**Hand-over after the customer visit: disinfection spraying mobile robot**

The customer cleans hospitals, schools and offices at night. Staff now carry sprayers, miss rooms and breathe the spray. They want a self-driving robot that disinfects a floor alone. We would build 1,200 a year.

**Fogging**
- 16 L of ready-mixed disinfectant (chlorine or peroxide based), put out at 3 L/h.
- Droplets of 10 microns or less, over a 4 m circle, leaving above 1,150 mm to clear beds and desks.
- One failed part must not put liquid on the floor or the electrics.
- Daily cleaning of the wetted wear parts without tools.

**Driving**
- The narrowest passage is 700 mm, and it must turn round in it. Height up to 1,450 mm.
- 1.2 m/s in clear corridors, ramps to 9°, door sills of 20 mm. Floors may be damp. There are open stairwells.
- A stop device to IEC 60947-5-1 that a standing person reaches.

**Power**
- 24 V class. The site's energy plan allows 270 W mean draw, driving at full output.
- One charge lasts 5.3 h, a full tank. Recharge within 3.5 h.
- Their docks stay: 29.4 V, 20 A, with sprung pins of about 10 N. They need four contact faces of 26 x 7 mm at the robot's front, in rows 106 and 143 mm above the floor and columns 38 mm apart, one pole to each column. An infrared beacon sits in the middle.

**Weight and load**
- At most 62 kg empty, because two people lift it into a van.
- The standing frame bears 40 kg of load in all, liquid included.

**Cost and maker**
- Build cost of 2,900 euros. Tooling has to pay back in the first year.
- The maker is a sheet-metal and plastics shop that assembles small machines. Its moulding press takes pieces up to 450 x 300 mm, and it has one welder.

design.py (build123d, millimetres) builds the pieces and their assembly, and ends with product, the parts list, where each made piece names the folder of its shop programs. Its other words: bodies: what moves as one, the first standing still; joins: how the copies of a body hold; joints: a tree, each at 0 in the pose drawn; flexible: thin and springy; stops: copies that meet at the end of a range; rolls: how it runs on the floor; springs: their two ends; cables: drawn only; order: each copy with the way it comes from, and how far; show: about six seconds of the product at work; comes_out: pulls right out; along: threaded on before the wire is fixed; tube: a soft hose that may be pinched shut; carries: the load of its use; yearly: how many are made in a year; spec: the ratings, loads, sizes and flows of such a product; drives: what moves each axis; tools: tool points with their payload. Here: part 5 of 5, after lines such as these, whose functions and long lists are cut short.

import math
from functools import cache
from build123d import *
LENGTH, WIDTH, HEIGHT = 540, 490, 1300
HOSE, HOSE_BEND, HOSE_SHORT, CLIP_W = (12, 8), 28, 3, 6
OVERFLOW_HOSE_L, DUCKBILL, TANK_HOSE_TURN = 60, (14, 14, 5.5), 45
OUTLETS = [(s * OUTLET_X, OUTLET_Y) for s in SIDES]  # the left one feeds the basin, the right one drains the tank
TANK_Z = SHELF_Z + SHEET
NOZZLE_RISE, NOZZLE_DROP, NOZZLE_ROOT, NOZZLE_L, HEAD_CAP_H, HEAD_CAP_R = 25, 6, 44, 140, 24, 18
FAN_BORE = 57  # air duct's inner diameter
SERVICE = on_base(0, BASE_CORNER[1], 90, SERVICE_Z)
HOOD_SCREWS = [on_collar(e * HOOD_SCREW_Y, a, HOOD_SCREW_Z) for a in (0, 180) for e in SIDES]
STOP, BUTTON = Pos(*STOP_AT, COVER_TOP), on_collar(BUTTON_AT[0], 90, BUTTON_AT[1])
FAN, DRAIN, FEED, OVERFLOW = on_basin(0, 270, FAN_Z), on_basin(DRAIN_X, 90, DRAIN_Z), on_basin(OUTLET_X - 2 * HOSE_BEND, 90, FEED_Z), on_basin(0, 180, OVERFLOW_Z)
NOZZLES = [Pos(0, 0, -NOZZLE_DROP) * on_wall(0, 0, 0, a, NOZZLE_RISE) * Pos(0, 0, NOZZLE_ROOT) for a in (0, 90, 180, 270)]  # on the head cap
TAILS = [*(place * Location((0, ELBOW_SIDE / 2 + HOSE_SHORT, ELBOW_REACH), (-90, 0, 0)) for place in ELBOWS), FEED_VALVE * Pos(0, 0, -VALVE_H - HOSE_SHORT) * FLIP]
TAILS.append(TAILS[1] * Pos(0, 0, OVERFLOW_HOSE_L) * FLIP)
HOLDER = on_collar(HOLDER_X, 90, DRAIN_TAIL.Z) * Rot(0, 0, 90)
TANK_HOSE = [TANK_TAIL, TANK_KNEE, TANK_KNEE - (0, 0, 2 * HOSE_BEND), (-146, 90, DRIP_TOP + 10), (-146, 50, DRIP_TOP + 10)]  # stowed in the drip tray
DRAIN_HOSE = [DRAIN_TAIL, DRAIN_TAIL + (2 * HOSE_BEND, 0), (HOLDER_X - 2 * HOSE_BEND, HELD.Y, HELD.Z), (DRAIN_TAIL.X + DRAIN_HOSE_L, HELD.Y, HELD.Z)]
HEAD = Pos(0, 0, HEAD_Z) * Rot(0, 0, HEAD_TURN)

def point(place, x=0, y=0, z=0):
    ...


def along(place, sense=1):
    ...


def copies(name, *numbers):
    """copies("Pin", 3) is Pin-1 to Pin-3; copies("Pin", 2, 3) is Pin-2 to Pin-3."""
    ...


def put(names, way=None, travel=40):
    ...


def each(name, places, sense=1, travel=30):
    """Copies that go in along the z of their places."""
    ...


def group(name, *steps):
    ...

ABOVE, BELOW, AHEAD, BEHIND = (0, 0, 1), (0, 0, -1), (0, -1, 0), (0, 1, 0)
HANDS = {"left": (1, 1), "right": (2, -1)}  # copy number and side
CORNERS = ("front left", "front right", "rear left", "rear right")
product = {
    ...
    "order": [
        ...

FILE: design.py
        group(
            "hood",
            put("Cheek liner-1"),
            group("front", put("Front panel-1"), put(["Camera window-1", "Level display-1"], AHEAD), put("Video camera-1", BEHIND)),
            put("@front", (-1, 0, 0)),
            group("rear", put("Rear panel-1"), put(copies("Grille insert", 4), BEHIND)),
            put("@rear", (-1, 0, 0)),
            group(
                "top",
                put("Top cover-1"),
                put("Mast foot-1", ABOVE),
                put(copies("Foot screw", 3), BELOW, 70),
                put(["Stop body-1", "Stop head-1"], ABOVE),
                put("Stop nut-1", BELOW),
                put("Stop contacts-1", BELOW),
            ),
            put("@top", (-1, 0, 0)),
            put("Cheek liner-2", (-1, 0, 0)),
            *[put(f"{name}-{k}", (s, 0, 0)) for name in ("Cheek", "Side inset") for k, s in HANDS.values()],
            group(
                "collar",
                put("Collar-1"),
                put("Hose holder-1", along(HOLDER)),
                put(["Power switch-1", "Power button-1"], along(BUTTON), 50),
                put("Switch nut-1", along(BUTTON, -1), 50),
            ),
            put("@collar", BELOW),
            put(copies("Liner screw", 4), BELOW, 120),
        ),
        put("@hood", ABOVE, 450),
        *each("Hood sleeve", HOOD_SCREWS),
        *each("Hood screw", HOOD_SCREWS),
        put("Grille-1", BEHIND),
        put(copies("Grille screw", 4), BEHIND),
        put("Drain elbow-1", along(DRAIN)),
        group("drain hose", put("Drain hose-1"), put("Hose clip-3", along(TAILS[2], -1), 10)),
        {"put": ["@drain hose"], "path": [[14, 0, 0], [0, 40, 0]]},
        put("Strainer-1", ABOVE, 100),
        put("Filler cap-1", ABOVE),
        group(
            "mast",
            put("Mast-1"),
            put("Mast spigot-1", BELOW),
            put("Mast spigot-2", ABOVE),
            put("Mast O-ring-1", BELOW),
            put("Mast O-ring-2", ABOVE),
        ),
        put("@mast", ABOVE, 300),
        group("head", put("Head cap-1"), *each("Nozzle", [HEAD * place for place in NOZZLES]), put("Head bowl-1", BELOW)),
        put("@head", ABOVE),
        put("Battery-1", BELOW, 120),
        put("Battery hatch-1", BELOW),
        put(copies("Hatch screw", 4), BELOW),
        put("Service panel-1", along(SERVICE)),
        put(copies("Service screw", 4), along(SERVICE)),
    ],
    "show": [
        {"light": True, "seconds": 0.5},
        {"move": {"lidar": 720, "fan": 1440}, "seconds": 1, "steady": True},
        {"move": {"roll": 700, "lidar": 2160, "fan": 4320}, "seconds": 2, "steady": True},
        {"move": {"left suspension": 5, "right suspension": 5, "roll": 800, "lidar": 2520, "fan": 5040}, "seconds": 0.5, "steady": True},
        {"move": {"left suspension": 0, "right suspension": 0, "roll": 900, "lidar": 2880, "fan": 5760}, "seconds": 0.5, "steady": True},
        {"move": {f"{corner} swivel": 180 for corner in CORNERS} | {"lidar": 3240, "fan": 6480}, "seconds": 0.5},
        {"move": {"roll": 0, "lidar": 4320, "fan": 8640}, "seconds": 1.5, "steady": True},
    ],
    "spec": {
        "size": [LENGTH, WIDTH, HEIGHT], "grams": 55000, "volts": 24, "watts": 270, "run_hours": 5.3,  # driving at full fog, until the tank is empty
        "flows": [
            {"of": "water", "bar": 0.03, "in": [*OUTLETS[0], TANK_Z], "out": point(FEED), "open": {"shut-off": 0}, "shut": {"shut-off": 90}, "bore": 2},
            {"of": "water", "bar": 0.002, "in": point(OVERFLOW), "out": point(TAILS[5], z=1 - HOSE_SHORT - DUCKBILL[1]), "bore": 5},
            # The tank drains in 7 minutes without current: its hose is drawn out through the grille's opening into a can
            {"of": "water", "bar": 0.03, "in": [*OUTLETS[1], TANK_Z], "out": point(Pos(TANK_HOSE[-1]), 0, 1), "open": {"tank drain": 90}, "shut": {"tank drain": 0}, "bore": 5},
            # To drain the basin, its hose is unclipped and swung down on its elbow
            {"of": "water", "bar": 0.01, "in": point(DRAIN), "out": point(Pos(DRAIN_HOSE[-1]), -1), "open": {"drain": 90}, "shut": {"drain": 0}, "bore": 5},
            {"of": "air", "bar": 0.0005, "in": point(FAN, 0, FAN_BORE / 3, -1), "out": point(HEAD * NOZZLES[0], z=NOZZLE_L - 1), "bore": 8},
        ],
    },
}
